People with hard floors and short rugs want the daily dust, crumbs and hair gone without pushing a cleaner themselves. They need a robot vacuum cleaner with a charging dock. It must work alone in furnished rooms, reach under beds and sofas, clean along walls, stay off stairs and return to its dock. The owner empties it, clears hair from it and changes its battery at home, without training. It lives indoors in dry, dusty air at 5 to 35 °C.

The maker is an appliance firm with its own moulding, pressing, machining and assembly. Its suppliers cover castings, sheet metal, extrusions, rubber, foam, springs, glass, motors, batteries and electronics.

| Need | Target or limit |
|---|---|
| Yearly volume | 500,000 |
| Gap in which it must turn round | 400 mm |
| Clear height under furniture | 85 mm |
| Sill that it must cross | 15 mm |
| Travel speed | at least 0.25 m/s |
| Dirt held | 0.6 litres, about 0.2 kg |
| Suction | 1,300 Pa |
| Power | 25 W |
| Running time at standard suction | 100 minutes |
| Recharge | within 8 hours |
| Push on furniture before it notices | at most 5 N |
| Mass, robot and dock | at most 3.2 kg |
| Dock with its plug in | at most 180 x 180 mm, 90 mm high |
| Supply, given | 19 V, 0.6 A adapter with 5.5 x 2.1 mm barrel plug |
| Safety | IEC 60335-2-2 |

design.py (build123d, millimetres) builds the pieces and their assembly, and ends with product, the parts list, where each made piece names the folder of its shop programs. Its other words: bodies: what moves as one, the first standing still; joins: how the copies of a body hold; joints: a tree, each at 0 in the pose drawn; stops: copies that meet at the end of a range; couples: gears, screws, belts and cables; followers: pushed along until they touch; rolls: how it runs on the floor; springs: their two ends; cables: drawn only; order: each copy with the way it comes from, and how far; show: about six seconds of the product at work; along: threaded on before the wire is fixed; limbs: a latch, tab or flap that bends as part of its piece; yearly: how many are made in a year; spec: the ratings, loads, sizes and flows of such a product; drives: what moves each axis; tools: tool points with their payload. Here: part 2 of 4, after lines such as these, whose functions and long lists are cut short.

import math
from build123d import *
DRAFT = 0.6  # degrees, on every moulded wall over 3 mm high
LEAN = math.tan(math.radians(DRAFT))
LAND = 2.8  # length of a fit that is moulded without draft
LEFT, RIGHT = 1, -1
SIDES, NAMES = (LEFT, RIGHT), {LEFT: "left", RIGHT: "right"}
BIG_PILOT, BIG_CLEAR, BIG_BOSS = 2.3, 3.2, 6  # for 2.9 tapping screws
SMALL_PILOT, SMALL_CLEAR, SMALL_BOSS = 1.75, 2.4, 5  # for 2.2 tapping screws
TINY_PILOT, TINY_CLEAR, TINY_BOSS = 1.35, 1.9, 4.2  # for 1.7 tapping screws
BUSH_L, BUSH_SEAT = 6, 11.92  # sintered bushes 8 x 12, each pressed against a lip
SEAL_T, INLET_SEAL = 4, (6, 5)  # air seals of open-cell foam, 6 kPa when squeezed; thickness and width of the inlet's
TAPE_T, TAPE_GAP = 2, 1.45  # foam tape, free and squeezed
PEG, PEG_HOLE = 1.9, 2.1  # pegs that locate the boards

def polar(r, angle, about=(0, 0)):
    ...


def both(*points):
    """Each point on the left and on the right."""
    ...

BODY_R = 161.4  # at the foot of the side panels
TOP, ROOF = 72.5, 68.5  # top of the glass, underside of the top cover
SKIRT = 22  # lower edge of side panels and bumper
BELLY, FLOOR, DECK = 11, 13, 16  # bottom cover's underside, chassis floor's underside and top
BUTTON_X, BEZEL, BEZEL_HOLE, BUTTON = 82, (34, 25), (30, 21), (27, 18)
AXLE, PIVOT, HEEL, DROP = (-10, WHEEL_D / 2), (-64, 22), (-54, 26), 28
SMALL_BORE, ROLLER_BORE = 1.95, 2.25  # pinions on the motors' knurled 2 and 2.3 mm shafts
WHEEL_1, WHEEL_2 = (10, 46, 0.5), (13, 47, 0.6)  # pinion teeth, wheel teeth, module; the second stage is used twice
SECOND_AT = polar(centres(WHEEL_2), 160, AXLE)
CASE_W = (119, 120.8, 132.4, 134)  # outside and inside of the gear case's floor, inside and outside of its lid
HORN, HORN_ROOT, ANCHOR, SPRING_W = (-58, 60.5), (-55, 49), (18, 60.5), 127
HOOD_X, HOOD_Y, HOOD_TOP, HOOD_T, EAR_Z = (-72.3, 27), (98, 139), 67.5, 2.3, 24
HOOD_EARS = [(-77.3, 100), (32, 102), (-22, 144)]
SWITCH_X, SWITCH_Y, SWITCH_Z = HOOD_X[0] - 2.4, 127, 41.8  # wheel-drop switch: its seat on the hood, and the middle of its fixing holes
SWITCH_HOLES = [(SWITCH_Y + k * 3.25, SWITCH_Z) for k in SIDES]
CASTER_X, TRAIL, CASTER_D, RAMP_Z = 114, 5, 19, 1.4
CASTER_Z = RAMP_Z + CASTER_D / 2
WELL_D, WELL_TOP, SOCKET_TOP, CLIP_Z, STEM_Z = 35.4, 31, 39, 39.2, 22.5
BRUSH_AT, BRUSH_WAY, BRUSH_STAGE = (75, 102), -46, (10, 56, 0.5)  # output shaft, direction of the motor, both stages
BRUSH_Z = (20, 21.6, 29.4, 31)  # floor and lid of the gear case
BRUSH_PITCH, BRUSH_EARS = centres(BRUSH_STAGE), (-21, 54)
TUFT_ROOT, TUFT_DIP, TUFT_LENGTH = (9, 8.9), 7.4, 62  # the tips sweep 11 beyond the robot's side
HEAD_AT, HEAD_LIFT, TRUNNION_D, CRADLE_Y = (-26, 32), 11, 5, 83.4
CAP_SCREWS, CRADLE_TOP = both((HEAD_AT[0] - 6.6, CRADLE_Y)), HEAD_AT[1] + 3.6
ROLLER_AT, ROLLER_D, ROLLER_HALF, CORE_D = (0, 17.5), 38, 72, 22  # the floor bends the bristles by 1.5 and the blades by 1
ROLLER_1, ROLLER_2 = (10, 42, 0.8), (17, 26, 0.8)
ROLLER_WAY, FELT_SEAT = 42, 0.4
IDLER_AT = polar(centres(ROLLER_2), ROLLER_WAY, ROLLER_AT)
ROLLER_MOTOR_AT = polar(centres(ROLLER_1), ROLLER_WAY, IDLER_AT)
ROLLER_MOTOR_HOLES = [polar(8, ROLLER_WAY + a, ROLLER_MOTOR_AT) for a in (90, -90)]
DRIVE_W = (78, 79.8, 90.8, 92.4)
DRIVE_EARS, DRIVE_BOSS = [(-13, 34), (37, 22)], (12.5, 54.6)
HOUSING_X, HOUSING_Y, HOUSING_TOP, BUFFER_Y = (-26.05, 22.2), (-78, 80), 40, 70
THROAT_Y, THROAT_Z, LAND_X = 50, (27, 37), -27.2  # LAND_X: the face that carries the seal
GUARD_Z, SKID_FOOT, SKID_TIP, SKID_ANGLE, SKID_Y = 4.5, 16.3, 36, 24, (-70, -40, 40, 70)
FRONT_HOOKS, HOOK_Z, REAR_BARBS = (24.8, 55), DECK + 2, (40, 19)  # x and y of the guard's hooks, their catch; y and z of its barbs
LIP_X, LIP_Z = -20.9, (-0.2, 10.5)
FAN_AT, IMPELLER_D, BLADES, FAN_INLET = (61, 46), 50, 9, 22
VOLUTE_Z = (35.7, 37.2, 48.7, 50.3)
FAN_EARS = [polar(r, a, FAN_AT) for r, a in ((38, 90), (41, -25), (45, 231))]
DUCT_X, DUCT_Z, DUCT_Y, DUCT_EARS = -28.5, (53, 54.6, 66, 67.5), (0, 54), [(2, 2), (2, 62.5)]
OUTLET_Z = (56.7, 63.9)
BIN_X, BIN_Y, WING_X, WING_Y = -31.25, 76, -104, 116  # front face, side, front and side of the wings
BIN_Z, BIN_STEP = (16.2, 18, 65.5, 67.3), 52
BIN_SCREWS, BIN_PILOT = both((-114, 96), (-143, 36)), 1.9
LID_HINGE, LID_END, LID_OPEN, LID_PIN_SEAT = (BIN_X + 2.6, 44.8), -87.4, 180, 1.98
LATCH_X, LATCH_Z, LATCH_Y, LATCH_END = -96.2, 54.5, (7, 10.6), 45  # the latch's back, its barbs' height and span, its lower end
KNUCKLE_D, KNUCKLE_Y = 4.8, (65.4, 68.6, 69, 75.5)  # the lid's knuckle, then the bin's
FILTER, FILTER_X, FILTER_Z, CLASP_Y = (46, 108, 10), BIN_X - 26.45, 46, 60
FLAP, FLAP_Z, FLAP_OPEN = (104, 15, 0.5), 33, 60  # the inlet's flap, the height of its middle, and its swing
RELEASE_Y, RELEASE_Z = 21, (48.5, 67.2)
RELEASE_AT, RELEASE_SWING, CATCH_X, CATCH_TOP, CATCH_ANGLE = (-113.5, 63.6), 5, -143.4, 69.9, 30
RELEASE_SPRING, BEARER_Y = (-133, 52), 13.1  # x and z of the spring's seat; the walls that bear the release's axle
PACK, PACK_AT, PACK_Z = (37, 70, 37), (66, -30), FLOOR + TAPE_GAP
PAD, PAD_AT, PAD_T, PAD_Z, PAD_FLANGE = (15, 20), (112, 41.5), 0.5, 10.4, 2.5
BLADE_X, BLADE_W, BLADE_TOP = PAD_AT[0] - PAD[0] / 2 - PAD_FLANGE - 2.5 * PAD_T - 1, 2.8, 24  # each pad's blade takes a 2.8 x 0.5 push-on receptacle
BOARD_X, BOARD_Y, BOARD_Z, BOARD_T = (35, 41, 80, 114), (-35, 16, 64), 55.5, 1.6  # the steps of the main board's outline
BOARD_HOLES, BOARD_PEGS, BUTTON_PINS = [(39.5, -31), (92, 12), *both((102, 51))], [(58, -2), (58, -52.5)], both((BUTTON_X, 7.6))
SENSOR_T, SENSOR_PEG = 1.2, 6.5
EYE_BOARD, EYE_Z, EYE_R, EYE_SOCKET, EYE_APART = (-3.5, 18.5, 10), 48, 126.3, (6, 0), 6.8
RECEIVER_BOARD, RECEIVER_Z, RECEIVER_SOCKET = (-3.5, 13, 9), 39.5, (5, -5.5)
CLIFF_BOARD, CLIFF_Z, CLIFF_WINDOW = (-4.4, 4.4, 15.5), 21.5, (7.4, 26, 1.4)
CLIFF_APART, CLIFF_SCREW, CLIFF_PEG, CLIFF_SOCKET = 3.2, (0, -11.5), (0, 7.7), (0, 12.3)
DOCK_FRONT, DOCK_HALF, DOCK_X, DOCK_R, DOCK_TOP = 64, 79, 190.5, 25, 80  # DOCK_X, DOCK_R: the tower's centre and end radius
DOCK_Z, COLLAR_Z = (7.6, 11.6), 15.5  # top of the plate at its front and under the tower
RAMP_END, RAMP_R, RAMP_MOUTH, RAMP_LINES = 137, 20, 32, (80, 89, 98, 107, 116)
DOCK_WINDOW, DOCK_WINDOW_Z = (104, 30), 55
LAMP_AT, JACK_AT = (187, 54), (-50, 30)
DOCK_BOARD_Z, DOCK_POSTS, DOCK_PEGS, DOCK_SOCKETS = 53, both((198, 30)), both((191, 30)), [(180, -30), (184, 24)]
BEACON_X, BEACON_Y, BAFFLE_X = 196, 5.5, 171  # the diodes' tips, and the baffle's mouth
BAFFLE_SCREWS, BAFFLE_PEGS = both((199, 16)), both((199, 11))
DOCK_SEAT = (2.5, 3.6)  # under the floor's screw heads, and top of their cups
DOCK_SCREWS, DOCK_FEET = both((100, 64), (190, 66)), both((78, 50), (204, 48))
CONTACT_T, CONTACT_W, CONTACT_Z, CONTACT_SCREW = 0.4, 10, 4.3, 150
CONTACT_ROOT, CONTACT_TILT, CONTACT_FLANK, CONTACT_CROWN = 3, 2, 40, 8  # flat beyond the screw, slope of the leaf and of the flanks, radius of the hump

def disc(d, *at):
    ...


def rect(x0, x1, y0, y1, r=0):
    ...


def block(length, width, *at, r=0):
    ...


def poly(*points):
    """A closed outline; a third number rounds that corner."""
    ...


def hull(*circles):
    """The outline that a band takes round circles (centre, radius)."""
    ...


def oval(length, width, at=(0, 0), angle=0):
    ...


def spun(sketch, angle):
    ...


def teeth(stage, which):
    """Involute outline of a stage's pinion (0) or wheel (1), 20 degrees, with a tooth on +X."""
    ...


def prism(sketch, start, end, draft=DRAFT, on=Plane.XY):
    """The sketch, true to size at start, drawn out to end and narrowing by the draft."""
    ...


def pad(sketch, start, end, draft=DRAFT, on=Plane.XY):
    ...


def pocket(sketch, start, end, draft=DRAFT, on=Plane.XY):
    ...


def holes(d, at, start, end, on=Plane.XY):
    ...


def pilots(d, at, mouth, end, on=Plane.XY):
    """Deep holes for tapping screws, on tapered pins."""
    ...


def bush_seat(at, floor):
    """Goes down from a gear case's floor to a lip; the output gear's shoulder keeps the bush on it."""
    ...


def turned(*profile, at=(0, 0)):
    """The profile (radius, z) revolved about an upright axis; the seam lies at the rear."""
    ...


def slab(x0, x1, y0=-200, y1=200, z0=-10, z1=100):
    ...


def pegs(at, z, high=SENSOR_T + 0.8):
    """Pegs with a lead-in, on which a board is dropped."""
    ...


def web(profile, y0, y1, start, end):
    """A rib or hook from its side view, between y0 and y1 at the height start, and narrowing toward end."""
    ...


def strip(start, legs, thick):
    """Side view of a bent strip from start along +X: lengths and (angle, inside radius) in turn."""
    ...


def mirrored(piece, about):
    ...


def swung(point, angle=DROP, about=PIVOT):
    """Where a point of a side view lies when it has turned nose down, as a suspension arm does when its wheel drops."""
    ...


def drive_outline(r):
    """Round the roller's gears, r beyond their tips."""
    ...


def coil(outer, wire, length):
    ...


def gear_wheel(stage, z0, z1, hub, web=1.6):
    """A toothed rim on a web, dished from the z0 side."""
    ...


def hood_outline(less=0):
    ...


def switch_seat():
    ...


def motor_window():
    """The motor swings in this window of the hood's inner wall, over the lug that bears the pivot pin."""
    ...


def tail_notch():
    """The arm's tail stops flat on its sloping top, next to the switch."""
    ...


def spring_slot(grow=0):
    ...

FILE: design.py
def make_left_hood():
    with BuildPart() as p:
        pad(hood_outline(), EAR_Z, HOOD_TOP)
        pad(hood_outline(), EAR_Z, DECK)
        (a, b), (c, d), (e, f) = HOOD_EARS
        pad(hull(((a, b), 4.5), ((a + 8, b + 2), 4.5)) + hull(((c, d), 4.5), ((c - 8, d + 1), 4.5)) + hull(((e, f), 4.5), ((e, f - 8), 5)), EAR_Z, EAR_Z + 2)
        holes(BIG_CLEAR, HOOD_EARS, EAR_Z, EAR_Z + 2)
        add(prism(switch_seat(), SWITCH_X, HOOD_X[0] + 1, 0, Plane.YZ))
        pocket(hood_outline(HOOD_T), DECK, HOOD_TOP - HOOD_T)
        add(tail_notch(), mode=Mode.SUBTRACT)
        pocket(motor_window(), 1 - HOOD_Y[0], -HOOD_Y[0] - 4, 0, Plane.XZ)
        pad(block(6, 2, (SECOND_AT[0], CASE_W[0] + 3)), HOOD_TOP - 1, SECOND_AT[1] + 16.8)  # carries the robot on the gear case
        # the spring is hooked from above, through a slot that the top cover shuts, on the arm's horn and on a bar between two cheeks
        pad(rect(ANCHOR[0] - 3.5, HOOD_X[1], SPRING_W - 5.9, SPRING_W + 5.9) & hood_outline(1.5), HOOD_TOP - 1, ANCHOR[1] - 2.5)
        pad(spring_slot(1.2), HOOD_TOP, ROOF - 0.2)
        pocket(spring_slot(), ROOF - 0.2, ANCHOR[1])
        pocket(spring_slot(-0.08), ANCHOR[1], ANCHOR[1] - 2.5)
        pad(disc(3, ANCHOR), 4.5 - SPRING_W, -4.5 - SPRING_W, 0, Plane.XZ)
        holes(2.95, [PIVOT], -HOOD_Y[0] + 1, -HOOD_Y[1] - 1, Plane.XZ)
        holes(TINY_PILOT, SWITCH_HOLES, SWITCH_X, HOOD_X[0] + 3, Plane.YZ)
    return p.part


def make_right_hood():
    return mirrored(make_left_hood(), Plane.XZ)


def make_wheel_spring():
    """Presses the tyre down with 6 N. It pulls with 8.4 N at 79 inside its hooks, which go round horn and bar, 3 past each end of the tube"""
    return coil(6, 0.6, ANCHOR[0] - HORN[0] - 3)


# ---------------------------------------------------------------- caster
def make_caster_fork():
    """Its cheeks and three ribs between them run out in skids, which lift the roller onto a step."""
    cheek = hull(((-TRAIL, CASTER_Z), 3), ((1.5, 7.2), 2), ((-6.8, 22.6), 1.5), ((6.8, 22.6), 1.5)) + poly((2.5, 5.6), (14.3, 14.4), (14.3, 23.5), (2.5, 23.5))
    rib = poly((5.8, 8.1), (15.4, 15.2), (15.4, 23.5), (5.6, 23.5))
    dome = turned((0, 0), (16.1, 0), (16.1, 21), (13, 24.1), (0, 24.1))
    with BuildPart() as p:
        add(turned((0, STEM_Z), (12.5, STEM_Z), (14.6, 20.4), (14.8, 13), (16.5, 13), (16.3, 21.3), (13.2, 24.5), (4, 24.5), (3.95, WELL_TOP - 3), (0, WELL_TOP - 3)))
        for s in SIDES:
            add(prism(cheek, s * 7.3, s * 10.2, on=Plane.XZ) & prism(rect(-12, 16, s * -7.3, s * -10.2), 24, 5) & dome)
        add([web(rib, y - 0.85, y + 0.85, 23.5, 5) & dome for y in (-4.2, 0, 4.2)])
        holes(3.94, [(0, 0)], 22, WELL_TOP)
        holes(1.95, [(-TRAIL, CASTER_Z)], -11, 11, Plane.XZ)
    return p.part


def make_caster_roller():
    r = CASTER_D / 2
    with BuildPart() as p:
        with BuildSketch(Plane.XZ):
            with BuildLine():
                ThreePointArc((r - 2, -7), (r, 0), (r - 2, 7))
                Polyline((r - 2, 7), (1.08, 7), (1.08, -7), (r - 2, -7))
            make_face()
        revolve()
        for s in SIDES:
            pocket(disc(12.4) - disc(5), s * 7, s * 1)
    return p.part


def make_caster_stem():
    groove = CLIP_Z - STEM_Z
    with BuildPart() as p:
        add(turned((0, -1.2), (3.3, -1.2), (3.3, 0), (2, 0), (2, groove), (1.6, groove), (1.6, groove + 0.7), (2, groove + 0.7), (2, groove + 2), (1.7, groove + 2.3), (0, groove + 2.3)))
    return p.part


# ---------------------------------------------------------------- side brushes
def brush_outline(r):
    return hull(((0, 0), 14.4 + r), ((BRUSH_PITCH, 0), 14.4 + r), ((2 * BRUSH_PITCH, 0), 10.8 + r))


def brush_flange():
    return brush_outline(2.2) + hull(*(((x, 0), 4.2) for x in BRUSH_EARS))


def make_brush_case():
    under, floor, rim, _ = BRUSH_Z
    with BuildPart() as p:
        pad(brush_outline(2.2), rim - 1.6, under, 1)
        pad(brush_flange(), rim - 1.6, rim)
        pocket(brush_outline(0.6), rim, floor)
        pad(disc(15.6), under, floor - BUSH_L - 2, 1)
        pad(disc(5, (BRUSH_PITCH, 0)), under, under - 2.5)
        bush_seat((0, 0), floor)
        holes(2.04, [(BRUSH_PITCH, 0)], under - 1, floor)  # the motor's can covers the pin's other end
        holes(BIG_CLEAR, [(x, 0) for x in BRUSH_EARS], rim - 2, rim)
    return p.part


def make_brush_lid():
    """Carries the motor, and a sensor board on its post."""
    _, _, rim, top = BRUSH_Z
    motor = 2 * BRUSH_PITCH
    with BuildPart() as p:
        pad(brush_flange(), rim, top)
        pad((brush_outline(0.5) - brush_outline(-0.7)) & rect(motor - 1, 60, -20, 20), rim, rim - 1)  # locates the lid
        pad(disc(5.6) + hull(((0, 0), 1.4), ((SENSOR_PEG, 0), 1.4)), top, EYE_Z)
        pegs([(SENSOR_PEG, 0)], EYE_Z)
        holes(3.1, [(0, 0)], rim, top + 1.2)  # its end takes the brush's upward push
        pilots(SMALL_PILOT, [(0, 0)], EYE_Z, EYE_Z - 8.5)
        holes(2.05, [(BRUSH_PITCH, 0)], rim, top)
        holes(6.5, [(motor, 0)], rim, top)
        holes(2.2, both((motor, 8)), rim, top)
        holes(BIG_CLEAR, [(x, 0) for x in BRUSH_EARS], rim, top)
    return p.part


def make_brush_first_gear():
    with BuildPart() as p:
        gear_wheel(BRUSH_STAGE, 7.2, 4.2, 5, 1.4)
        pad(disc(5), 7.2, 7.5)
        pad(teeth(BRUSH_STAGE, 0), 4.2, 0, 0)
        holes(2.1, [(0, 0)], 0, 8)
    return p.part


def make_brush_output_gear():
    """Ends in a split square post, on which the brush clicks; Z is the height over the floor."""
    floor = BRUSH_Z[1]
    with BuildPart() as p:
        gear_wheel(BRUSH_STAGE, floor + 3.8, floor + 0.3, 7.9)
        pad(disc(9.4), floor + 0.3, floor)
        pad(disc(7.9), floor, FLOOR - 0.3, 0)
        pad(disc(2.9), floor + 3.8, BRUSH_Z[3] + 1, 0)
        pad(block(4.9, 4.9), FLOOR - 0.3, 6.4, 0)
        pad(poly((-2.3, 6.4), (2.3, 6.4), (2.9, 7.6), (2.4, 8.2), (-2.4, 8.2), (-2.9, 7.6)), -1.2, 1.2, on=Plane.XZ)
        pocket(block(2, 6), 6.4, FLOOR - 0.3)
        holes(2, [(0, 0)], FLOOR - 0.3, floor + 2)
    return p.part


def tuft_place(k):
    return Rot(0, 0, 120 * k) * Pos(TUFT_ROOT[0], 0, TUFT_ROOT[1]) * Rot(0, TUFT_DIP, 0)


def make_tuft():
    with BuildPart() as p:
        pad(poly((0, -1.8), (8, -1.8), (TUFT_LENGTH, -5), (TUFT_LENGTH, 5), (8, 1.8), (0, 1.8)), -0.8, 0.8)
    return p.part


def make_brush_hub():
    with BuildPart() as p:
        pad(disc(21), 8, FLOOR - 0.4)
        pad(disc(21), 8, 6)
        chamfer(p.edges().group_by(Axis.Z)[0], 1.2)
        arms = Sketch() + [spun(poly((7, -5.2), (16, -3.1), (16, 3.1), (7, 5.2)), 120 * k) for k in range(3)]
        pad(arms, 8, BELLY - 0.5)
        pad(arms, 8, 6)
        pocket(disc(15.6) - disc(10), FLOOR - 0.4, 8)
        holes(7.6, [(0, 0)], 6, 8.2)
        pocket(block(5, 5), FLOOR, 6, 0)
        add([tuft_place(k) * make_tuft() for k in range(3)], mode=Mode.SUBTRACT)
    return p.part


# ---------------------------------------------------------------- brush head
def chamber(less):
    """The roller housing's tunnel, less than its outside by a wall."""
    (x0, x1), top = HOUSING_X, HOUSING_TOP - less
    section = poly((x0 + less, DECK), (x1 - less, DECK), (x1 - less - 0.25, top, 21.9 - less), (x0 + less + 0.25, top))
    return prism(section, -100, 100, 0, Plane.XZ) & prism(rect(-40, 40, HOUSING_Y[0] + less, HOUSING_Y[1] - less), DECK, 50)


def throat(grow=0):
    return rect(-THROAT_Y - grow, THROAT_Y + grow, THROAT_Z[0] - grow, THROAT_Z[1] + grow, 2 + grow / 2)


def barb_windows():
    y, z = REAR_BARBS
    return block(9, 3, (y, z + 1.5), (-y, z + 1.5))


def make_roller_housing():
    """Hangs on two trunnions; its front lugs rest on the chassis floor, and its buffers meet the top cover when it is lifted."""
    end, (x, z), (hook_x, hook_y) = DRIVE_W[0], HEAD_AT, FRONT_HOOKS
    buffer = poly((-6, HOUSING_TOP - 1), (6, HOUSING_TOP - 2), *(swung((at, ROOF), HEAD_LIFT, HEAD_AT) for at in (-3, -10)))
    with BuildPart() as p:
        add(chamber(0))
        pad(throat(INLET_SEAL[1]), HOUSING_X[0] + 1.3, LAND_X, 0, Plane.YZ)
        pad(rect(-8, 8, 70, 90.5), DECK, ROLLER_AT[1] + 8)  # takes the bearing block
        pad(rect(20, DRIVE_EARS[1][0] + 3.6, 0.1 - end, 2.2 - end), DECK, DRIVE_EARS[1][1] + 3.6)
        pad(disc(BIG_BOSS + 0.3, *DRIVE_EARS), end - 1, DRIVE_W[2] - 1.6, 1, Plane.XZ)
        for s, face in zip((RIGHT, LEFT), HOUSING_Y):
            pad(rect(x - 4, x + 2, face - s * 2, face), DECK, z + 3.8)
            pad(disc(6.4, HEAD_AT), s - face, s * (1.6 - CRADLE_Y), 1, Plane.XZ)
            pad(disc(TRUNNION_D, HEAD_AT), s * (1.6 - CRADLE_Y), -s * (CRADLE_Y + 1.4), 0, Plane.XZ)
            add(web(buffer, s * (BUFFER_Y - 1.1), s * (BUFFER_Y + 1.1), HOUSING_TOP - 2, ROOF))
        pad(block(11, 15, *both((hook_x + 1.7, hook_y))), DECK, HOOK_Z)
        add([web(poly((20, DECK), (hook_x + 7, DECK), (hook_x + 7, HOOK_Z), (20, DECK + 9)), y - 0.8, y + 0.8, DECK, 30) for _, y in both((0, hook_y - 6.7), (0, hook_y + 6.7))])
        pocket(block(2.4, 10.8, *both((hook_x - 1.1, hook_y))), DECK, HOOK_Z)
        add(chamber(1.8), mode=Mode.SUBTRACT)
        pocket(rect(-6.2, 6.2, 70, 88.7), DECK, ROLLER_AT[1] + 6.1)
        pocket(disc(16, ROLLER_AT) + rect(-8, 8, 10, ROLLER_AT[1]), end + 1, end - 3, 0, Plane.XZ)
        pocket(throat() + barb_windows(), LAND_X, HOUSING_X[0] + 2.5, 0, Plane.YZ)
        pilots(BIG_PILOT, DRIVE_EARS, DRIVE_W[2] - 1.6, end + 0.5, Plane.XZ)
    return p.part


def make_pivot_cap():
    """Shuts a cradle over the head's trunnion, with a tongue that keys it in the fork; the origin lies under its screw hole."""
    reach = HEAD_AT[0] - CAP_SCREWS[0][0]
    with BuildPart() as p:
        pad(hull(((0, 0), 3), ((reach + 2.6, 0), 3)), 0, 2)
        pad(block(5.2, 2.4, (reach, 0)), 0, HEAD_AT[1] + TRUNNION_D / 2 + 0.15 - CRADLE_TOP)
        holes(BIG_CLEAR, [(0, 0)], 0, 2)
    return p.part


def drive_flange():
    return drive_outline(2.3) + [hull((at, 4), (IDLER_AT, 9)) for at in (*DRIVE_EARS, DRIVE_BOSS)]


def make_roller_case():
    """Gear case at the roller's right end; Z is the distance from the robot's centre plane."""
    outside, floor, rim, _ = DRIVE_W
    with BuildPart() as p:
        pad(drive_outline(2.3), rim - 1.6, outside, 1)
        pad(drive_flange(), rim - 1.6, rim)
        pad(disc(SMALL_BOSS, DRIVE_BOSS), rim - 1.6, rim - 7, 1)
        pocket(drive_outline(0.7), rim, floor)
        pad(disc(15.6, ROLLER_AT), outside, floor - BUSH_L - 1, 1)
        bush_seat(ROLLER_AT, floor)
        holes(3.04, [IDLER_AT], outside, floor)  # the housing's end wall and the lid shut the pin in
        holes(10.1, [ROLLER_MOTOR_AT], outside, floor)
        holes(2.8, ROLLER_MOTOR_HOLES, outside, floor)
        holes(5.4, ROLLER_MOTOR_HOLES, floor - 0.4, floor)
        holes(BIG_CLEAR, DRIVE_EARS, rim - 1.6, rim)
        pilots(SMALL_PILOT, [DRIVE_BOSS], rim, rim - 7)
    return p.part


def make_roller_lid():
    _, floor, rim, top = DRIVE_W
    with BuildPart() as p:
        pad(drive_flange(), rim, top)
        pad(disc(6.4, IDLER_AT), top, top + 2.9)
        pad(disc(3, polar(4, ROLLER_WAY + 180, ROLLER_AT)), rim, floor + 5.6)  # keeps the output gear in its bush
        holes(3.04, [IDLER_AT], rim, top + 1.9)
        holes(BIG_CLEAR, DRIVE_EARS, rim, top)
        holes(SMALL_CLEAR, [DRIVE_BOSS], rim, top)
    return p.part


def make_roller_first_gear():
    with BuildPart() as p:
        gear_wheel(ROLLER_1, 10.2, 5.9, 6.6)
        pad(disc(6.6), 10.2, 10.6)
        pad(teeth(ROLLER_2, 0), 5.9, 0, 0)
        pocket(disc(9.4) - disc(6.4), 0, 4.3)
        holes(3.1, [(0, 0)], 0, 11)
    return p.part


def make_roller_output_gear():
    """Its square peg drives the roller."""
    with BuildPart() as p:
        pad(teeth(ROLLER_2, 1), 0.3, 5.3, 0)
        pad(disc(9.4), 0.3, 0)
        pad(disc(7.9), 0, -6.3, 0)
        pad(block(5.4, 5.4), -6.3, -11.5, 0)
        chamfer(p.edges().group_by(Axis.Z)[0], 0.6)
        pocket(disc(15.4) - disc(11.4), 5.3, 2.3)
        pocket(disc(3), 5.3, -9.5)
        pocket(disc(7), 5.3, 2.3)
    return p.part


def rail(grow):
    """The T foot by which blades and bristle strips slide into the core."""
    return rect(7.2 - grow, 8.8 + grow, -2 - grow, 2 + grow) + rect(8, CORE_D / 2 + 1, -0.8 - grow, 0.8 + grow)


def core_section():
    return disc(CORE_D) - (disc(11) & block(9, 12)) - [spun(rail(0.05), 60 * k) for k in range(6)]


def make_roller_core():
    with BuildPart() as p:
        pad(core_section(), 2 - ROLLER_HALF, ROLLER_HALF - 2, 0)
    return p.part


def blade_section():
    return rail(0) + poly((CORE_D / 2, -0.8), (ROLLER_D / 2 - 0.5, -0.45), (ROLLER_D / 2 - 0.5, 0.45), (CORE_D / 2, 0.8))


def make_roller_blade():
    with BuildPart() as p:
        pad(blade_section(), 2 - ROLLER_HALF, ROLLER_HALF - 2, 0)
    return p.part


def make_bristle_strip():
    with BuildPart() as p:
        pad(rail(0), 2 - ROLLER_HALF, ROLLER_HALF - 2, 0)
        pad(block(ROLLER_D / 2 - 12, 3, *[(ROLLER_D / 4 + 5.95, 5 * k) for k in range(-13, 14)]), -0.8, 0.8, on=Plane.XZ)
    return p.part


def roller_cap():
    pad(disc(26), -2, 0)
    plug = disc(10.9) & block(8.9, 12)
    pad(plug, -2, -2 - LAND, 0)
    pad(plug, -2 - LAND, -12, 1)
    pad(disc(8.8), 0, 1.2)
    pocket(disc(16.4) - disc(8.8), 0, -FELT_SEAT)


def make_drive_cap():
    with BuildPart() as p:
        roller_cap()
        pocket(block(5.7, 5.7), 1.2, -10)
    return p.part


def make_idle_cap():
    with BuildPart() as p:
        roller_cap()
        pocket(disc(6.4), -12, -6, 1)
        holes(2.95, [(0, 0)], -4.8, 1.2)
    return p.part


def make_felt_washer():
    with BuildPart() as p:
        pad(disc(16) - disc(9), 0, 1)
    return p.part


def make_bearing_block():
    with BuildPart() as p:
        pad(block(12, 12, r=1.5), 0, 9.5)
        pocket(block(9, 9, r=1) - disc(6), 9.5, 2)
        holes(3.1, [(0, 0)], 0, 9.5)
    return p.part


RAMP = [(-SKID_FOOT, GUARD_Z), (-17.1, GUARD_Z + 1.8), (-22, 17), (-23.1, THROAT_Z[0] - 0.5)]  # the dirt's way up to the throat


def skid_point(x):
    """On the slope by which a sill or a rug lifts the head."""
    return x, GUARD_Z + (x - SKID_FOOT) * math.tan(math.radians(SKID_ANGLE))


def make_guard():
    """Holds the roller in. Two barbs hang in the housing's rear wall; two hooks catch 0.6 on its front lugs, until fingertips press them back."""
    plate, half, (y0, y1), front = GUARD_Z + 1.8, ROLLER_HALF + 2, HOUSING_Y, HOUSING_X[1]
    (hook_x, hook_y), (barb_y, barb_z), back, nose = FRONT_HOOKS, REAR_BARBS, HOUSING_X[0] + 2, skid_point(front + 0.1)
    outside = poly((LIP_X, GUARD_Z), skid_point(SKID_FOOT), nose, (front, DECK), (back + 0.6, DECK), (LIP_X - 0.1, LIP_Z[1] + 1))
    inside = poly(*RAMP[1:3], (front - 1.7, RAMP[2][1]), (front - 1.8, nose[1] + 1.1), (SKID_FOOT, plate))
    ramp = poly(*RAMP[1:], (back + 0.1, RAMP[3][1]), (back, barb_z + 0.05), (back + 0.05, RAMP[2][1]), (back + 0.6, DECK), (LIP_X, LIP_Z[1] + 1))
    hook = [(-0.15, skid_point(hook_x - 0.15)[1]), (0, HOOK_Z + 0.05), (0.7, HOOK_Z + 0.05), (0.7, HOOK_Z + 0.6), (-0.4, HOOK_Z + 2.6), (-1, HOOK_Z + 2.6), (-1.3, 9.6), (-3, 9.6), (-3, skid_point(hook_x - 3)[1])]
    barb = [(0.5, 0.05), (-0.75, 0.05), (-0.75, 0.6), (0.5, 2.9)]
    with BuildPart() as p:
        add(prism(outside, -100, 100, 0, Plane.XZ) & (prism(rect(-40, 40, y0 + 0.3, y1), nose[1], DECK) + prism(rect(-40, 40, y0 + 0.3, y1), nose[1], GUARD_Z)))
        add(web(inside, y0 + 1.9, y1 - 1.9, RAMP[2][1], plate), mode=Mode.SUBTRACT)
        pocket(poly(*RAMP[:2], (SKID_FOOT, plate), skid_point(SKID_FOOT)), -half, half, 0, Plane.XZ)
        add(web(ramp, y0 + 2, y1 - 2, plate, RAMP[3][1]))
        pocket(disc(16.4, ROLLER_AT), -y0, -y0 - 2.2, 0, Plane.XZ)  # clears the drive's boss
        pocket(rect(-6.3, 6.3, y1 - 3, y1 + 1), DECK, ROLLER_AT[1] - 6)  # the bearing block lies here
        pad(block(12, 1.6, (0, 75.2)), plate, ROLLER_AT[1] - 6)  # and here
        pad(rect(-8, 8, y1 - 1, 86, 1), GUARD_Z, plate)
        pad(block(8, 1.8, (0, 84.1)), plate, ROLLER_AT[1] - 2.5)  # behind it
        skid = poly(skid_point(front - 1), skid_point(SKID_TIP), (SKID_TIP, DECK - 1.5), (front - 1, DECK - 1.5))
        add([web(skid, y - 1.3, y + 1.3, GUARD_Z, DECK) for y in SKID_Y])
        for s in SIDES:
            add(web(poly(*[(hook_x + x, z) for x, z in hook]), s * (hook_y - 5), s * (hook_y + 5), GUARD_Z, 25))
            pad(poly(*[(back + x, barb_z + z) for x, z in barb]), s * (barb_y - 4), s * (barb_y + 4), 0, Plane.XZ)
    return p.part


def make_floor_lip():
    """Wipes the floor behind the roller, which bends its edge back."""
    with BuildPart() as p:
        pad(block(2 * ROLLER_HALF, LIP_Z[1] - LIP_Z[0], r=1), 0, 1)
    return p.part


# ---------------------------------------------------------------- fan and duct
def scroll(grow):
    """The volute: it widens clockwise from its tongue, and blows toward the left wheel."""
    spiral = [polar(IMPELLER_D / 2 + 2 + grow + 11 * k / 8, 140 - 40 * k) for k in range(9)]
    mouth, inner = 24, -(IMPELLER_D / 2 + 3 - grow)
    with BuildSketch() as s:
        with BuildLine():
            for k in range(0, 8, 2):
                ThreePointArc(*spiral[k:k + 3])
            Polyline(spiral[-1], (spiral[-1][0], mouth + (0 if grow else 2)), *([(spiral[0][0], mouth)] if grow else [(inner + 1, mouth + 2), (inner + 1, 9), (inner + 2.2, 8.4)]), spiral[0])
        make_face()
    return s.sketch


def make_volute():
    under, floor, rim, _ = VOLUTE_Z
    ears = [(x - FAN_AT[0], y - FAN_AT[1]) for x, y in FAN_EARS]
    with BuildPart() as p:
        pad(scroll(1.7) + [hull((at, 6.5), ((0, 0), 14)) for at in ears], under, floor)
        pad(scroll(1.7) - scroll(0), floor, rim)
        holes(8, ears, under, floor)
        holes(10.1, [(0, 0)], under, floor)
        holes(2.8, both((0, 8)), under, floor)
    return p.part


def make_volute_lid():
    _, _, rim, top = VOLUTE_Z
    with BuildPart() as p:
        pad(scroll(1.7), rim, top)
        pad((scroll(-0.1) - disc(IMPELLER_D + 2) - scroll(-1.3)) & (rect(-20, 50, -50, 50) - rect(-50, 5, 0, 50)), rim, rim - 1)  # locates the lid
        holes(FAN_INLET, [(0, 0)], rim, top)
    return p.part


def make_impeller():
    with BuildPart() as p:
        pad(disc(IMPELLER_D), 0, 1.2)
        pad(disc(6), 0, -1.8)
        pad(disc(6), 1.2, 5.2, 1.5)
        with BuildSketch(mode=Mode.PRIVATE) as blade:
            with BuildLine():
                way = [(FAN_INLET / 2 + 0.6, 0), (18, 27), (IMPELLER_D / 2 - 0.4, 46)]
                ThreePointArc(*(polar(r, a) for r, a in way))
                ThreePointArc(*(polar(r, a + 115 / r) for r, a in way))
                for r, a in way[::2]:
                    Line(polar(r, a), polar(r, a + 115 / r))
            make_face()
        pad(Sketch() + [spun(blade.sketch, 360 * k / BLADES) for k in range(BLADES)], 1.2, 7.2, 1)
        holes(2.27, [(0, 0)], -1.8, 5.2)
    return p.part


def make_shroud():
    with BuildPart() as p:
        pad(disc(IMPELLER_D) - disc(FAN_INLET - 2.8), 0, 1.1)
        pad(disc(FAN_INLET + 0.9) - disc(FAN_INLET - 2.8), 0, -0.5)  # centres it between the blades
        pad(disc(FAN_INLET - 0.8) - disc(FAN_INLET - 2.8), 1.1, 2.8)  # runs in the inlet, as a labyrinth
    return p.part


def duct_outline(less=0):
    return hull(((DUCT_X + 4, DUCT_Y[0] + 1), 4 - less), ((DUCT_X + 4, DUCT_Y[1] - 1), 4 - less), (FAN_AT, 16 - less))


def make_duct():
    under, floor, rim, _ = DUCT_Z
    with BuildPart() as p:
        pad(duct_outline() + [hull((at, 4.2), ((at[0], DUCT_Y[1] / 2), 6)) for at in DUCT_EARS], under, floor)
        pad(duct_outline() - duct_outline(1.7), floor, rim)
        pocket(rect(DUCT_X - 1, DUCT_X + 3, DUCT_Y[0] + 1.5, DUCT_Y[1] - 1.5), rim, OUTLET_Z[0])
        holes(FAN_INLET, [FAN_AT], under, floor)
        holes(BIG_CLEAR, DUCT_EARS, under, floor)
    return p.part

def make_duct_lid():
    _, _, rim, top = DUCT_Z
    with BuildPart() as p:
        pad(duct_outline(), rim, top)
        pad((duct_outline(1.75) - duct_outline(3)) & rect(-20, 100, -50, 100), rim, rim - 1.2)
        pad(rect(DUCT_X, DUCT_X + 1.7, DUCT_Y[0] + 1.7, DUCT_Y[1] - 1.7), rim, OUTLET_Z[1])
        pad(disc(FAN_INLET + 5, FAN_AT) - disc(FAN_INLET + 2.6, FAN_AT), top, ROOF)  # the top cover centres it here, and presses it on the fan's seal
    return p.part


def frame_seal(width, height, thick=SEAL_T, web=SEAL_T):
    with BuildPart() as p:
        pad(block(width + 2 * web, height + 2 * web, r=4.5) - block(width, height, r=1), 0, thick, 0)
    return p.part


def make_inlet_seal():
    """The bin squeezes it by 27 %; it is thick, so that it stays shut while the head swings."""
    return frame_seal(2 * THROAT_Y, THROAT_Z[1] - THROAT_Z[0], *INLET_SEAL)


def make_outlet_seal():
    return frame_seal(DUCT_Y[1] - DUCT_Y[0] - 4, OUTLET_Z[1] - OUTLET_Z[0])


def make_fan_seal():
    with BuildPart() as p:
        pad(disc(FAN_INLET + 9.4) - disc(FAN_INLET + 1), 0, SEAL_T, 0)
    return p.part


# ---------------------------------------------------------------- bin
def bin_outline(less=0):
    half = [(BIN_X - less, BIN_Y - less, *([] if less else [1.5])), (WING_X - less, BIN_Y - less), (WING_X - less, WING_Y - less), (-170, WING_Y - less)]
    return poly(*half, *[(x, -y, *r) for x, y, *r in half[::-1]])


def bin_notches():
    """For the release at the rear; for the lid's front wall and its plate, each with room for the gasket; for the gasket's ledge."""
    return [prism(rect(-170, -150, -RELEASE_Y - 0.55, RELEASE_Y + 0.55), BIN_Z[2], RELEASE_Z[0] - 4.3),
            prism(rect(BIN_X - 2.2 - TAPE_GAP, BIN_X + 1, -BIN_Y - 1, BIN_Y + 1), BIN_Z[2], LID_HINGE[1] - TAPE_GAP),
            prism(rect(LID_END - 0.3, BIN_X, -BIN_Y - 1, BIN_Y + 1), BIN_Z[2], BIN_Z[2] - TAPE_GAP),
            slab(LID_END - 2, LID_END + 1, -20, 20, BIN_Z[2] - TAPE_GAP - 1.6, BIN_Z[2])]


def bin_well():
    """The walls that keep the dirt from the release and the lid's latch; the narrow part's walls go on, and bear the release's axle."""
    wide, step, wall = RELEASE_Y + 2, RELEASE_AT[0] + 4.2, 1.3
    outline = lambda less: rect(-170 - less, step - less, less - wide, wide - less) + rect(step - 3, LID_END - 0.5 - less, less - BEARER_Y - wall / 2, BEARER_Y + wall / 2 - less)
    return outline(0) - outline(wall) + block(7.4, wall, *both((RELEASE_AT[0], BEARER_Y)))


def make_bin():
    """Its face is the robot's dark rear wall."""
    bottom, floor, rim, _ = BIN_Z
    r = BODY_R - 0.2
    with BuildPart() as p:
        pad(bin_outline(), rim, bottom)
        add(turned((0, bottom), (r - 5.5, bottom), (r - 0.32, SKIRT), (r, BIN_STEP), (r - 1.1, BIN_STEP + 1.2), (r - 1.25, rim), (0, rim)), mode=Mode.INTERSECT)
        room = prism(bin_outline(1.8), rim, floor) & turned((0, floor), (r - 5.9, floor), (r - 3.2, SKIRT), (r - 2.75, rim), (0, rim))
        ribs = block(40, 1.2, *both((WING_X - 20, BIN_Y - 1.5))) + bin_well()
        add(room - prism(ribs, rim, floor - 1, -DRAFT), mode=Mode.SUBTRACT)
        pad(disc(8, *BIN_SCREWS), floor, rim - 2.2)
        pocket(disc(4.4, *BIN_SCREWS), bottom, rim - 11)
        holes(BIN_PILOT, BIN_SCREWS, rim - 9.5, rim)
        # seat of the release's spring, whose spigot is the release's stop; forks for its axle
        x, z = RELEASE_SPRING
        pad(disc(8.4, (x, 0)), floor, z)
        pad(disc(3.9, (x, 0)), z, swung((x - 1.9, RELEASE_AT[1] - 3), -RELEASE_SWING, RELEASE_AT)[1])
        pocket(disc(4.8, (x, 0)), bottom, z - 1.6)
        pocket(disc(3.4, RELEASE_AT) + block(3.4, 2, (RELEASE_AT[0], RELEASE_AT[1] + 1)), -BEARER_Y - 2, BEARER_Y + 2, 0, Plane.XZ)
        add(bin_notches(), mode=Mode.SUBTRACT)
        pocket(throat(), BIN_X + 0.2, BIN_X - 2.8, 0, Plane.YZ)
        x, z = LID_HINGE
        lug = disc(KNUCKLE_D, LID_HINGE) + poly((BIN_X - 1, z - 7), (x - 1.4, z - 7), (x - 1.2, z - 3), (x, z - KNUCKLE_D / 2), (x, z - TAPE_GAP), (BIN_X - 1, z - TAPE_GAP))
        for s in SIDES:
            add(web(lug, s * KNUCKLE_Y[2], s * KNUCKLE_Y[3], z + 3, 30))
        holes(LID_PIN_SEAT, [LID_HINGE], -BIN_Y - 1, BIN_Y + 1, Plane.XZ)
    return p.part


FLAP_PLANE = Plane((BIN_X - 1.8 - LEAN * (BIN_Z[2] - FLAP_Z), 0, FLAP_Z), (0, -1, 0), (-1, 0, LEAN))  # the inside of the bin's front wall


def make_inlet_flap():
    """Glued by its upper edge over the bin's mouth; the air opens it, and it keeps the dirt in"""
    with BuildPart() as p:
        pad(block(*FLAP[:2], r=1.5), 0, FLAP[2], on=FLAP_PLANE)
    return p.part


def make_bin_top():
    _, _, rim, top = BIN_Z
    edge, (finger, latch) = LID_END - 0.3, LATCH_Y
    with BuildPart() as p:
        pad(bin_outline() & disc(2 * BODY_R - 2.9) & rect(-170, edge, -130, 130), rim, top)
        pad(disc(7.6, *BIN_SCREWS), rim, rim - 2.2)
        pad(rect(edge - 1.6, LID_END + 3, 2 - BIN_Y, BIN_Y - 2), rim, rim - TAPE_GAP - 1.6, 0)  # ledge for the gasket
        pad(block(2.6, 3.8, *both((LATCH_X - 1.45, finger + 2.4))), rim, LATCH_Z + 0.05)  # the latch's barbs catch under these
        pocket(rect(edge, LID_END + 4, -BIN_Y, BIN_Y), rim, rim - TAPE_GAP)
        pocket(rect(LATCH_X - 0.15, edge + 1, -latch - 0.5, latch + 0.5), top, rim - TAPE_GAP, 0)
        pocket(rect(LATCH_X - 15, LATCH_X + 2.5, -finger - 0.5, finger + 0.5, 2), rim, top)  # a fingertip reaches the latch here
        holes(4.7, BIN_SCREWS, rim - 0.6, top)
        holes(SMALL_CLEAR, BIN_SCREWS, rim - 3, top)
        pocket(rect(-170, CATCH_X - 0.4, -RELEASE_Y - 0.55, RELEASE_Y + 0.55) + rect(-170, CATCH_X + 6.6, -8.4, 8.4), rim, top)
    return p.part


def make_lid_gasket():
    """Foam tape, stuck all round the rim"""
    high, low, end = BIN_Z[2] - TAPE_GAP, LID_HINGE[1] - TAPE_GAP, BIN_X - 2.2 - TAPE_GAP
    foot, rear, front = end + LEAN * (BIN_Z[2] - low), LID_END + 0.5, BIN_X - 0.1
    way = poly((rear, high), (end, high), (foot, low), (front, low), (front, low + TAPE_T), (foot + TAPE_T, low + TAPE_T), (end + TAPE_T, high + TAPE_T, TAPE_T), (rear, high + TAPE_T))
    with BuildPart() as p:
        pad(rect(front - 2, front, 1 - BIN_Y, BIN_Y - 1), low, low + TAPE_T)
        pad(rect(rear, rear + 2, 1 - BIN_Y, BIN_Y - 1), high, high + TAPE_T)
        for s in SIDES:
            pad(way, s * (BIN_Y - 2.1), s * (BIN_Y - 0.1), 0, Plane.XZ)
    return p.part


def filter_pocket(grow):
    return block(FILTER[0] + 2 * grow, FILTER[1] + 2 * grow, (FILTER_X, 0))


def clasp_window():
    return rect(FILTER_X - 4, FILTER_X + 4, FILTER_Z - 4.7, FILTER_Z - 2.6)


def make_bin_lid():
    """Holds the filters, and air leaves by the window in its front; wide open, its two ribs lie flat on the bin"""
    _, _, rim, top = BIN_Z
    x, z = LID_HINGE
    rib = disc(KNUCKLE_D, LID_HINGE) + poly((BIN_X - 1, z), (x + KNUCKLE_D / 2, z), (x + 3.05, top), (BIN_X - 1, top))
    root = [(1.25, rim - 1.1), (LID_END - LATCH_X, rim - 1.1), (LID_END - LATCH_X, top), (0, top)]
    barbs = [(-0.15, LATCH_Z), (-1.1, LATCH_Z), (-1.05, LATCH_Z - 0.5), (0.1, LATCH_Z - 3), (1.1, LATCH_Z - 3), *root]
    tab = [(-0.2, LATCH_END + 5), (-2, LATCH_END + 3.2), (-1.95, LATCH_END + 2), (0, LATCH_END), (1.02, LATCH_END), *root]
    clasp = [(CLASP_Y, rim), (CLASP_Y + 0.25, FILTER_Z - 5.6), (CLASP_Y + 1.15, FILTER_Z - 7.4), (CLASP_Y + 1.7, FILTER_Z - 7.4), (CLASP_Y + 2, rim)]
    with BuildPart() as p:
        pad(rect(LID_END, BIN_X, -BIN_Y, BIN_Y), rim, top)
        pad(rect(BIN_X - 2.2, BIN_X, -BIN_Y, BIN_Y), rim, z)
        pad((filter_pocket(3.1) - filter_pocket(1.3)) & rect(-100, BIN_X - 2.3, -80, 80), rim, FILTER_Z - 3)
        pad(block(3, 1.8, *both((BIN_X - 2.5, FILTER[1] / 2 + 2.2))), rim, z)
        pad(block(14, 1.4, *[(FILTER_X - 18, 22 * k) for k in range(-2, 3)]), rim, FILTER_Z + FILTER[2])  # the filter stops on these
        for s in SIDES:
            add(web(rib, s * KNUCKLE_Y[0], s * KNUCKLE_Y[1], top, 30))
            add(prism(poly(*[(s * y, h) for y, h in clasp]), -100, 0, 0, Plane.YZ) & prism(block(13, 140, (FILTER_X, 0)), rim, 30))  # holds the filter frame
            pocket(clasp_window(), -s * (CLASP_Y - 1), -s * BIN_Y, 0, Plane.XZ)
            pocket(poly((BIN_X - 2.3, z + 1), (BIN_X - 2.3, z), (BIN_X - 1.3, z)), s * (BIN_Y - 3), s * (BIN_Y + 1), 0, Plane.XZ)  # room for the gasket's bend
        # the latch: a thin arm with a barb on each side, and below them the tab that the finger pushes
        for profile, half in ((barbs, LATCH_Y[1]), (tab, LATCH_Y[0])):
            add(web(poly(*[(LATCH_X + along, h) for along, h in profile]), -half, half, top, 40))
        pocket(rect(LATCH_X - 2, LATCH_X - 0.16, 0.2 - LATCH_Y[0], LATCH_Y[0] - 0.2), LATCH_Z, LATCH_Z - 3)
        pocket(rect(DUCT_Y[0] + 2, DUCT_Y[1] - 2, *OUTLET_Z, 1), BIN_X + 0.3, BIN_X - 2.7, 0, Plane.YZ)
        holes(2.15, [LID_HINGE], -BIN_Y, BIN_Y, Plane.XZ)
    return p.part


def make_filter_frame():
    with BuildPart() as p:
        pad(filter_pocket(2.9) & rect(-100, FILTER_X + FILTER[0] / 2 + 1, -80, 80), FILTER_Z - 4.6, FILTER_Z - 3)
        pad(rect(FILTER_X - 3.7, FILTER_X + 3.7, -CLASP_Y - 0.95, CLASP_Y + 0.95), FILTER_Z - 4.6, FILTER_Z - 3)  # lugs for the lid's clasps
        pad(filter_pocket(1), FILTER_Z - 3, FILTER_Z)
        pocket(filter_pocket(-1.3), FILTER_Z - 3, FILTER_Z)
        pocket(block(37, 31, *[(FILTER_X, 34 * k) for k in (-1, 0, 1)], r=2), FILTER_Z - 4.6, FILTER_Z - 3)
    return p.part


def filter_layer(thick):
    with BuildPart() as p:
        pad(block(FILTER[0] - 3, FILTER[1] - 3, r=1), 0, thick)
    return p.part


def make_filter_mesh():
    return filter_layer(0.5)


def make_filter_foam():
    return filter_layer(3)


def make_pleated_filter():
    with BuildPart() as p:
        pad(block(*FILTER[:2]), 0, FILTER[2], 0)
        for z, way, first in ((0, 1, -48), (FILTER[2], -1, -50)):
            folds = Sketch() + [poly((y - 1.5, z), (y + 1.5, z), (y, z + way * 8.5)) for y in range(first, 52, 4)]
            pocket(folds, 1.5 - FILTER[0] / 2, FILTER[0] / 2 - 1.5, 0, Plane.YZ)
    return p.part


def make_filter_seal():
    """Foam tape all round the pleated filter; the lid's pocket squeezes it by 28 %"""
    with BuildPart() as p:
        pad(block(FILTER[0] + 2 * TAPE_T, FILTER[1] + 2 * TAPE_T, r=1) - block(*FILTER[:2]), 2, FILTER[2] - 2, 0)
    return p.part


def release_tray():
    return prism(rect(-170, CATCH_X, 1.9 - RELEASE_Y, RELEASE_Y - 1.9), RELEASE_Z[1], RELEASE_Z[0] + 1.6)


def make_release():
    """The white tray in the rear wall, on a lever: a finger presses it down, which frees the bin, and draws the bin by its lip."""
    (low, high), (x, z), rim = RELEASE_Z, RELEASE_AT, BIN_Z[2]
    outline = rect(-170, x, -RELEASE_Y, RELEASE_Y) & disc(2 * BODY_R - 2)
    tip = (CATCH_X + 1.2, CATCH_TOP)
    foot = polar(5.6, -CATCH_ANGLE, tip)
    with BuildPart() as p:
        pad(outline, z, low)
        pocket(poly((CATCH_X + 2.2, low), (x, low), (x, z - 1.6), (x - 2, z - 1.6)), -30, 30, 0, Plane.XZ)
        pad(outline & rect(CATCH_X - 1, 0, -30, 30), z, z + 1.6)
        pad(outline & rect(-170, CATCH_X - 0.8, -30, 30), z, high)
        add(release_tray() - prism(disc(330) - disc(2 * BODY_R - 6), low, low + 3.1, 0), mode=Mode.SUBTRACT)
        # under its arm; slots for the forks; axle, upper stop and the spring's peg
        pocket(rect(CATCH_X + 2.1, x + 1, 1.9 - RELEASE_Y, RELEASE_Y - 1.9), low, z)
        pocket(block(10, 2.2, *both((x, BEARER_Y))), z, z + 1.6)
        pad(disc(3.2, RELEASE_AT), 0.1 - RELEASE_Y, RELEASE_Y - 0.1, 0, Plane.XZ)
        pad(block(4, 4, *both((CATCH_X + 4, 15))), z + 1.6, rim)
        pad(disc(3.8, (RELEASE_SPRING[0], 0)), z, z - 3)
        # the catch: its back lies round the axle, so that the seals' push neither opens nor jams it
        add(web(poly((CATCH_X, z + 1.6), (foot[0] + 0.05, z + 1.6), foot, tip, (CATCH_X + 0.7, CATCH_TOP)), -8, 8, z, CATCH_TOP))
    return p.part


def make_release_spring():
    return coil(5.6, 0.6, RELEASE_AT[1] - RELEASE_SPRING[1])


# ---------------------------------------------------------------- contacts and boards
PAD_STEP = FLOOR - PAD_Z - 4 * PAD_T
PAD_LEGS = [PAD_FLANGE, (-90, PAD_T), PAD_STEP, (90, PAD_T), PAD[0] - 4 * PAD_T, (90, PAD_T), PAD_STEP, (-90, PAD_T), PAD_FLANGE]
BLADE_LEGS = [1, (90, PAD_T), BLADE_TOP - FLOOR - PAD_T]


def make_charging_pad():
    """A hat, from whose rear flange a blade stands up through the chassis floor; +X points to the rear."""
    reach, z = PAD[0] / 2 + PAD_FLANGE + PAD_T, FLOOR - PAD_Z - PAD_T / 2
    with BuildPart() as p:
        pad(strip((-reach, z), PAD_LEGS, PAD_T), -PAD[1] / 2, PAD[1] / 2, 0, Plane.XZ)
        pad(strip((reach, z), BLADE_LEGS, PAD_T), -BLADE_W / 2, BLADE_W / 2, 0, Plane.XZ)
    return p.part


def make_main_board():
    """Stepped round the roller's motor and the duct."""
    (x0, x1, x2, x3), (y0, y1, y2) = BOARD_X, BOARD_Y
    with BuildPart() as p:
        pad(poly(*[(x, y, 1.5) for x, y in ((x0, y0), (x1, y0), (x1, -y2), (x3, -y2), (x3, y2), (x2, y2), (x2, y1), (x0, y1))]), 0, BOARD_T)
        holes(BIG_CLEAR, BOARD_HOLES, 0, BOARD_T)
        holes(PEG_HOLE, BOARD_PEGS + BUTTON_PINS, 0, BOARD_T)
        holes(1.1, both((BUTTON_X - 3.25, 2.25), (BUTTON_X + 3.25, 2.25)), 0, BOARD_T)
    return p.part


def sensor_board(x0, x1, half, screw=(0, 0), peg_holes=both((0, SENSOR_PEG))):
    with BuildPart() as p:
        pad(rect(x0, x1, -half, half, 1.5), 0, SENSOR_T)
        holes(SMALL_CLEAR, [screw], 0, SENSOR_T)
        holes(PEG_HOLE, peg_holes, 0, SENSOR_T)
    return p.part


def make_obstacle_board():
    return sensor_board(*EYE_BOARD)


def make_receiver_board():
    return sensor_board(*RECEIVER_BOARD)


def make_drop_board():
    return sensor_board(*CLIFF_BOARD, CLIFF_SCREW, [CLIFF_PEG])


# ---------------------------------------------------------------- dock
def tower_outline(less=0):
    return oval(2 * (DOCK_HALF - less), 2 * (DOCK_R - less), (DOCK_X, 0), 90)


def dock_outline(less=0):
    ends = both((DOCK_X, DOCK_HALF - DOCK_R))
    return hull(*((at, DOCK_R - less) for at in ends), *((at, 21 - less) for at in both((DOCK_FRONT + 21, DOCK_HALF - 21))))


def plate_z(x):
    return DOCK_Z[0] + (DOCK_Z[1] - DOCK_Z[0]) * (x - DOCK_FRONT) / (DOCK_X - DOCK_FRONT)


def under_plate(less):
    return prism(poly((50, -1), (230, -1), (230, plate_z(230) - less), (50, plate_z(50) - less)), -90, 90, 0, Plane.XZ)


def ramp_outline(grow=0):
    return hull(((RAMP_END - RAMP_R, 0), RAMP_R + grow), *((at, 1 + grow) for at in both((DOCK_FRONT - 6, RAMP_MOUTH))))


def dock_flare(less=0):
    """The tower's foot flares into the plate."""
    return prism(tower_outline(-9.5), COLLAR_Z - 5.5 - less, COLLAR_Z - less, 60)


def dock_room(wall):
    """The hollow under the plate, the flare and the tower."""
    return prism(dock_outline(wall), 0, 20) & (under_plate(wall) + dock_flare(wall))


def make_dock_base():
    contacts = both((CONTACT_SCREW, PAD_AT[1]))
    plate = Plane((0, 0, plate_z(0)), (1, 0, plate_z(1) - plate_z(0)), (plate_z(0) - plate_z(1), 0, 1))
    with BuildPart() as p:
        pad(dock_outline(), 0.8, 20)
        add(under_plate(0), mode=Mode.INTERSECT)
        chamfer(p.faces().sort_by(Axis.Z)[-1].edges(), 0.8)
        add(dock_flare() & prism(dock_outline(), 0.8, 20))
        add(dock_room(2) - prism(ramp_outline(1.8), 12, 0), mode=Mode.SUBTRACT)
        add(prism(ramp_outline(1.7) & dock_outline(), 0.8, 0))
        pocket(ramp_outline(), 12, RAMP_Z)
        pocket(ramp_outline(1.8), 0.3, -1.9, 45, plate)  # its bevelled rim
        add(prism(block(0.8, 70, *[(x, 0) for x in RAMP_LINES]) & ramp_outline(-0.5), RAMP_Z, RAMP_Z - 0.3), mode=Mode.SUBTRACT)
        for x, y in both(PAD_AT):
            add(prism(oval(35, 16, (x + 3, y)), 0, 20, 0) - under_plate(0.7), mode=Mode.SUBTRACT)
            pocket(block(22, CONTACT_W + 1.4, (x, y), r=1), 12, 5)
        # inside
        pad(tower_outline(2.5) - tower_outline(4), COLLAR_Z, COLLAR_Z + 2.5)
        pad(disc(9.6, *DOCK_POSTS) + [hull((post, 1.6), (peg, 1.6)) for post, peg in zip(DOCK_POSTS, DOCK_PEGS)], COLLAR_Z, DOCK_BOARD_Z)
        pegs(DOCK_PEGS, DOCK_BOARD_Z, BOARD_T + 0.8)
        pocket(disc(6.7, *DOCK_POSTS), COLLAR_Z - 2, DOCK_BOARD_Z - 1.8)
        holes(BIG_CLEAR, DOCK_POSTS, DOCK_BOARD_Z - 2, DOCK_BOARD_Z)
        holes(9, [(DOCK_X - 10, 0)], COLLAR_Z - 2, COLLAR_Z)
        for at, foot in [*((at, DOCK_SEAT[1]) for at in DOCK_SCREWS), *((at, CONTACT_Z + CONTACT_T) for at in contacts)]:
            top = COLLAR_Z if at[0] > DOCK_X - DOCK_R else plate_z(at[0])
            pad(disc(TINY_BOSS, at), top - 1.5, foot)
            holes(TINY_PILOT, [at], foot, min(top - 0.9, foot + 6))
    return p.part


def make_dock_floor():
    with BuildPart() as p:
        pad(dock_outline(2.2) - ramp_outline(2), 1, 2.6)
        pad(disc(6.6, *DOCK_SCREWS), 2.6, DOCK_SEAT[1])
        holes(3.7, DOCK_SCREWS, 1, DOCK_SEAT[0])
        holes(TINY_CLEAR, DOCK_SCREWS, 1, DOCK_SEAT[1])
    return p.part


def make_dock_foot():
    with BuildPart() as p:
        pad(disc(10), 0, 1)
    return p.part


def tower_front(z):
    return DOCK_X - DOCK_R + 0.35 + LEAN * (z - COLLAR_Z)


def dock_window_outline(grow=0):
    return block(DOCK_WINDOW[0] + 2 * grow, DOCK_WINDOW[1] + 2 * grow, (0, DOCK_WINDOW_Z), r=5 + grow)


WINDOW_PLANE = Plane((tower_front(0), 0, 0), (0, 1, 0), (1, 0, -LEAN))  # the tower's leaning front


def make_dock_tower():
    with BuildPart() as p:
        pad(tower_outline(0.35), COLLAR_Z, DOCK_TOP - 1.5)
        pocket(tower_outline(2.35), COLLAR_Z, DOCK_TOP)
        pocket(dock_window_outline(), -0.4, 2.5, on=WINDOW_PLANE)
        holes(8.1, [JACK_AT], DOCK_X + DOCK_R - 4, DOCK_X + DOCK_R, Plane.YZ)
    return p.part


def make_dock_window():
    with BuildPart() as p:
        pad(dock_window_outline(-0.1), 0.2, 2)
        pad(dock_window_outline(1.8), 2, 3.2)
    return p.part


def make_dock_cap():
    """A dish with a raised rim."""
    dish = DOCK_TOP - 5
    with BuildPart() as p:
        pad(tower_outline(1), DOCK_TOP - 1.5, DOCK_TOP)
        fillet(p.edges().group_by(Axis.Z)[-1], 0.7)
        with BuildPart(mode=Mode.ADD) as cup:
            pad(tower_outline(3.15), DOCK_TOP - 1.5, dish - 1.8)
            fillet(cup.edges().group_by(Axis.Z)[0], 3.8)
        with BuildPart(mode=Mode.SUBTRACT) as hollow:
            pad(tower_outline(4), DOCK_TOP + 0.5, dish, 12)
            fillet(hollow.edges().group_by(Axis.Z)[0], 6)
        pad(disc(BIG_BOSS + 0.6, *DOCK_POSTS), dish - 1.5, DOCK_BOARD_Z + BOARD_T, 1)
        holes(BIG_PILOT, DOCK_POSTS, DOCK_BOARD_Z, DOCK_BOARD_Z + 9)
        pocket(disc(BIG_PILOT, *DOCK_POSTS), DOCK_BOARD_Z + 9, dish - 1.5, 1.5)
        holes(3, [LAMP_AT], dish - 2, dish + 1)
    return p.part


def make_light_pipe():
    """Leads the board's white lamp up to the cap."""
    with BuildPart() as p:
        pad(disc(2.9), 0, 1.8)
        pad(disc(4.2), 0, -16)
    return p.part


def make_dock_board():
    with BuildPart() as p:
        pad(rect(DOCK_X - 18, DOCK_X + 15, -40, 60, 3), 0, BOARD_T)
        holes(BIG_CLEAR, DOCK_POSTS, 0, BOARD_T)
        holes(SMALL_CLEAR, BAFFLE_SCREWS, 0, BOARD_T)
        holes(PEG_HOLE, DOCK_PEGS + BAFFLE_PEGS, 0, BOARD_T)
    return p.part


def make_baffle():
    """The middle diode shines through a slit 25 ahead of it, 6 degrees each way; the flanges keep the other two to their own sides"""
    x, y = BAFFLE_SCREWS[0]
    rear = x + 3
    with BuildPart() as p:
        pad(poly((BAFFLE_X, -8), (x - 4, -y - 3), (rear, -y - 3), (rear, y + 3), (x - 4, y + 3), (BAFFLE_X, 8)), 7, 8.5)
        pad(block(rear - BAFFLE_X, 1.4, *both(((rear + BAFFLE_X) / 2, BEACON_Y / 2))) + block(1.4, BEACON_Y - 1, *both((BAFFLE_X + 0.7, (BEACON_Y + 1) / 2))), 7, 0)
        pad(disc(SMALL_BOSS + 0.2, *BAFFLE_SCREWS) + [hull((screw, 1.4), (peg, 1.4)) for screw, peg in zip(BAFFLE_SCREWS, BAFFLE_PEGS)], 7, 0)
        pad(disc(PEG, *BAFFLE_PEGS), 0, -BOARD_T)
        pilots(SMALL_PILOT, BAFFLE_SCREWS, 0, 7)
    return p.part


def contact_legs():
    """The leaf's straight runs, so that the top of its hump lies under the middle of the robot's pad."""
    tilt, flank = math.radians(CONTACT_TILT), math.radians(CONTACT_FLANK)
    small, crown = 1 + CONTACT_T / 2, CONTACT_CROWN + CONTACT_T / 2
    run = CONTACT_SCREW - PAD_AT[0] - CONTACT_ROOT - (small + crown) * math.sin(flank)
    rise = PAD_Z - CONTACT_Z - CONTACT_T - (small + crown) * (1 - math.cos(flank))
    leaf, slope = ((run * math.sin(a) - rise * math.cos(a)) / math.sin(a - b) for a, b in ((flank, tilt), (tilt, flank)))
    return [4 + CONTACT_ROOT, (CONTACT_TILT, 1), leaf, (CONTACT_FLANK - CONTACT_TILT, 1), slope, (-2 * CONTACT_FLANK, CONTACT_CROWN), 7]


def make_dock_contact():
    """A leaf whose hump, 3 higher when free, presses up on the robot's pad with 1.1 N; the origin lies under its screw hole."""
    with BuildPart() as p:
        pad(strip((-4, CONTACT_T / 2), contact_legs(), CONTACT_T), -CONTACT_W / 2, CONTACT_W / 2, 0, Plane.XZ)
        holes(TINY_CLEAR, [(0, 0)], 0, CONTACT_T)
    return p.part


# ---------------------------------------------------------------- pinions and bought parts
def pinion(stage, width, bore):
    with BuildPart() as p:
        pad(teeth(stage, 0), 0, width, 0)
        holes(bore, [(0, 0)], 0, width)
    return p.part


def make_small_pinion():
    return pinion(WHEEL_1, 4.5, SMALL_BORE)


def make_roller_pinion():
    return pinion(ROLLER_1, 5.5, ROLLER_BORE)


def motor_can(d, length, boss, shaft, screws, thread, boss_h=1.5):
    """A can motor behind its front face at z = 0, with the holes for its shaft and screws."""
    pad(disc(d), 0, -length, 0)
    pad(disc(boss), 0, boss_h)
    holes(shaft + 0.06, [(0, 0)], -length, boss_h)
    holes(thread, both((0, screws / 2)), -4, 0)
    pocket(disc(d + 1) - disc(d - 0.6), 3 - length, 2.6 - length)  # joint of can and end cap


def shaft(d, front, rear):
    with BuildPart() as p:
        pad(disc(d), front, -rear, 0)
    return p.part


def make_wheel_motor():
    with BuildPart() as p:
        motor_can(24.4, 30.8, 6.4, 2, 17, 3)
        pad(disc(24) - disc(4), -30.8, -32.4)  # Hall board
        pad(block(4, 9, (9.5, 0)), -32.4, -36.8, 0)  # its socket
    return p.part


def make_wheel_rotor():
    with BuildPart() as p:
        pad(disc(2), 8.5, -36.5, 0)
        pad(disc(14), -33.4, -36.4)  # the encoder's magnet disc
    return p.part


def make_brush_motor():
    with BuildPart() as p:
        motor_can(32, 19.5, 6.4, 2, 16, 2)
        pad(block(0.5, 2, *both((12, 4))), -19.5, -22)
    return p.part


def make_brush_rotor():
    return shaft(2, 6.5, 19)


def make_roller_motor():
    with BuildPart() as p:
        motor_can(27.7, 37.8, 10, 2.3, 16, 2.5, 2)
        pad(block(2.8, 0.5, *both((0, 10))), -37.8, -42.8, 0)
    return p.part


def make_roller_rotor():
    return shaft(2.3, 12, 37)


def make_fan_motor():
    with BuildPart() as p:
        motor_can(28, 18, 10, 2.3, 16, 2.5)
        pad(block(5, 9, (16, 0)), -13, -17.5, 0)  # socket of its driver
    return p.part


def make_fan_rotor():
    return shaft(2.3, 9.4, 17)


def make_battery():
    """Four 18650 cells in a wrap, over their protection board."""
    with BuildPart() as p:
        pad(rect(-PACK[0] / 2, PACK[0] / 2, 0, PACK[2], 9), -PACK[1] / 2, PACK[1] / 2, 0, Plane.XZ)
    return p.part


def make_bush():
    with BuildPart() as p:
        pad(disc(12) - disc(8), 0, BUSH_L, 0)
        chamfer(p.edges().filter_by(GeomType.CIRCLE), 0.4)
    return p.part
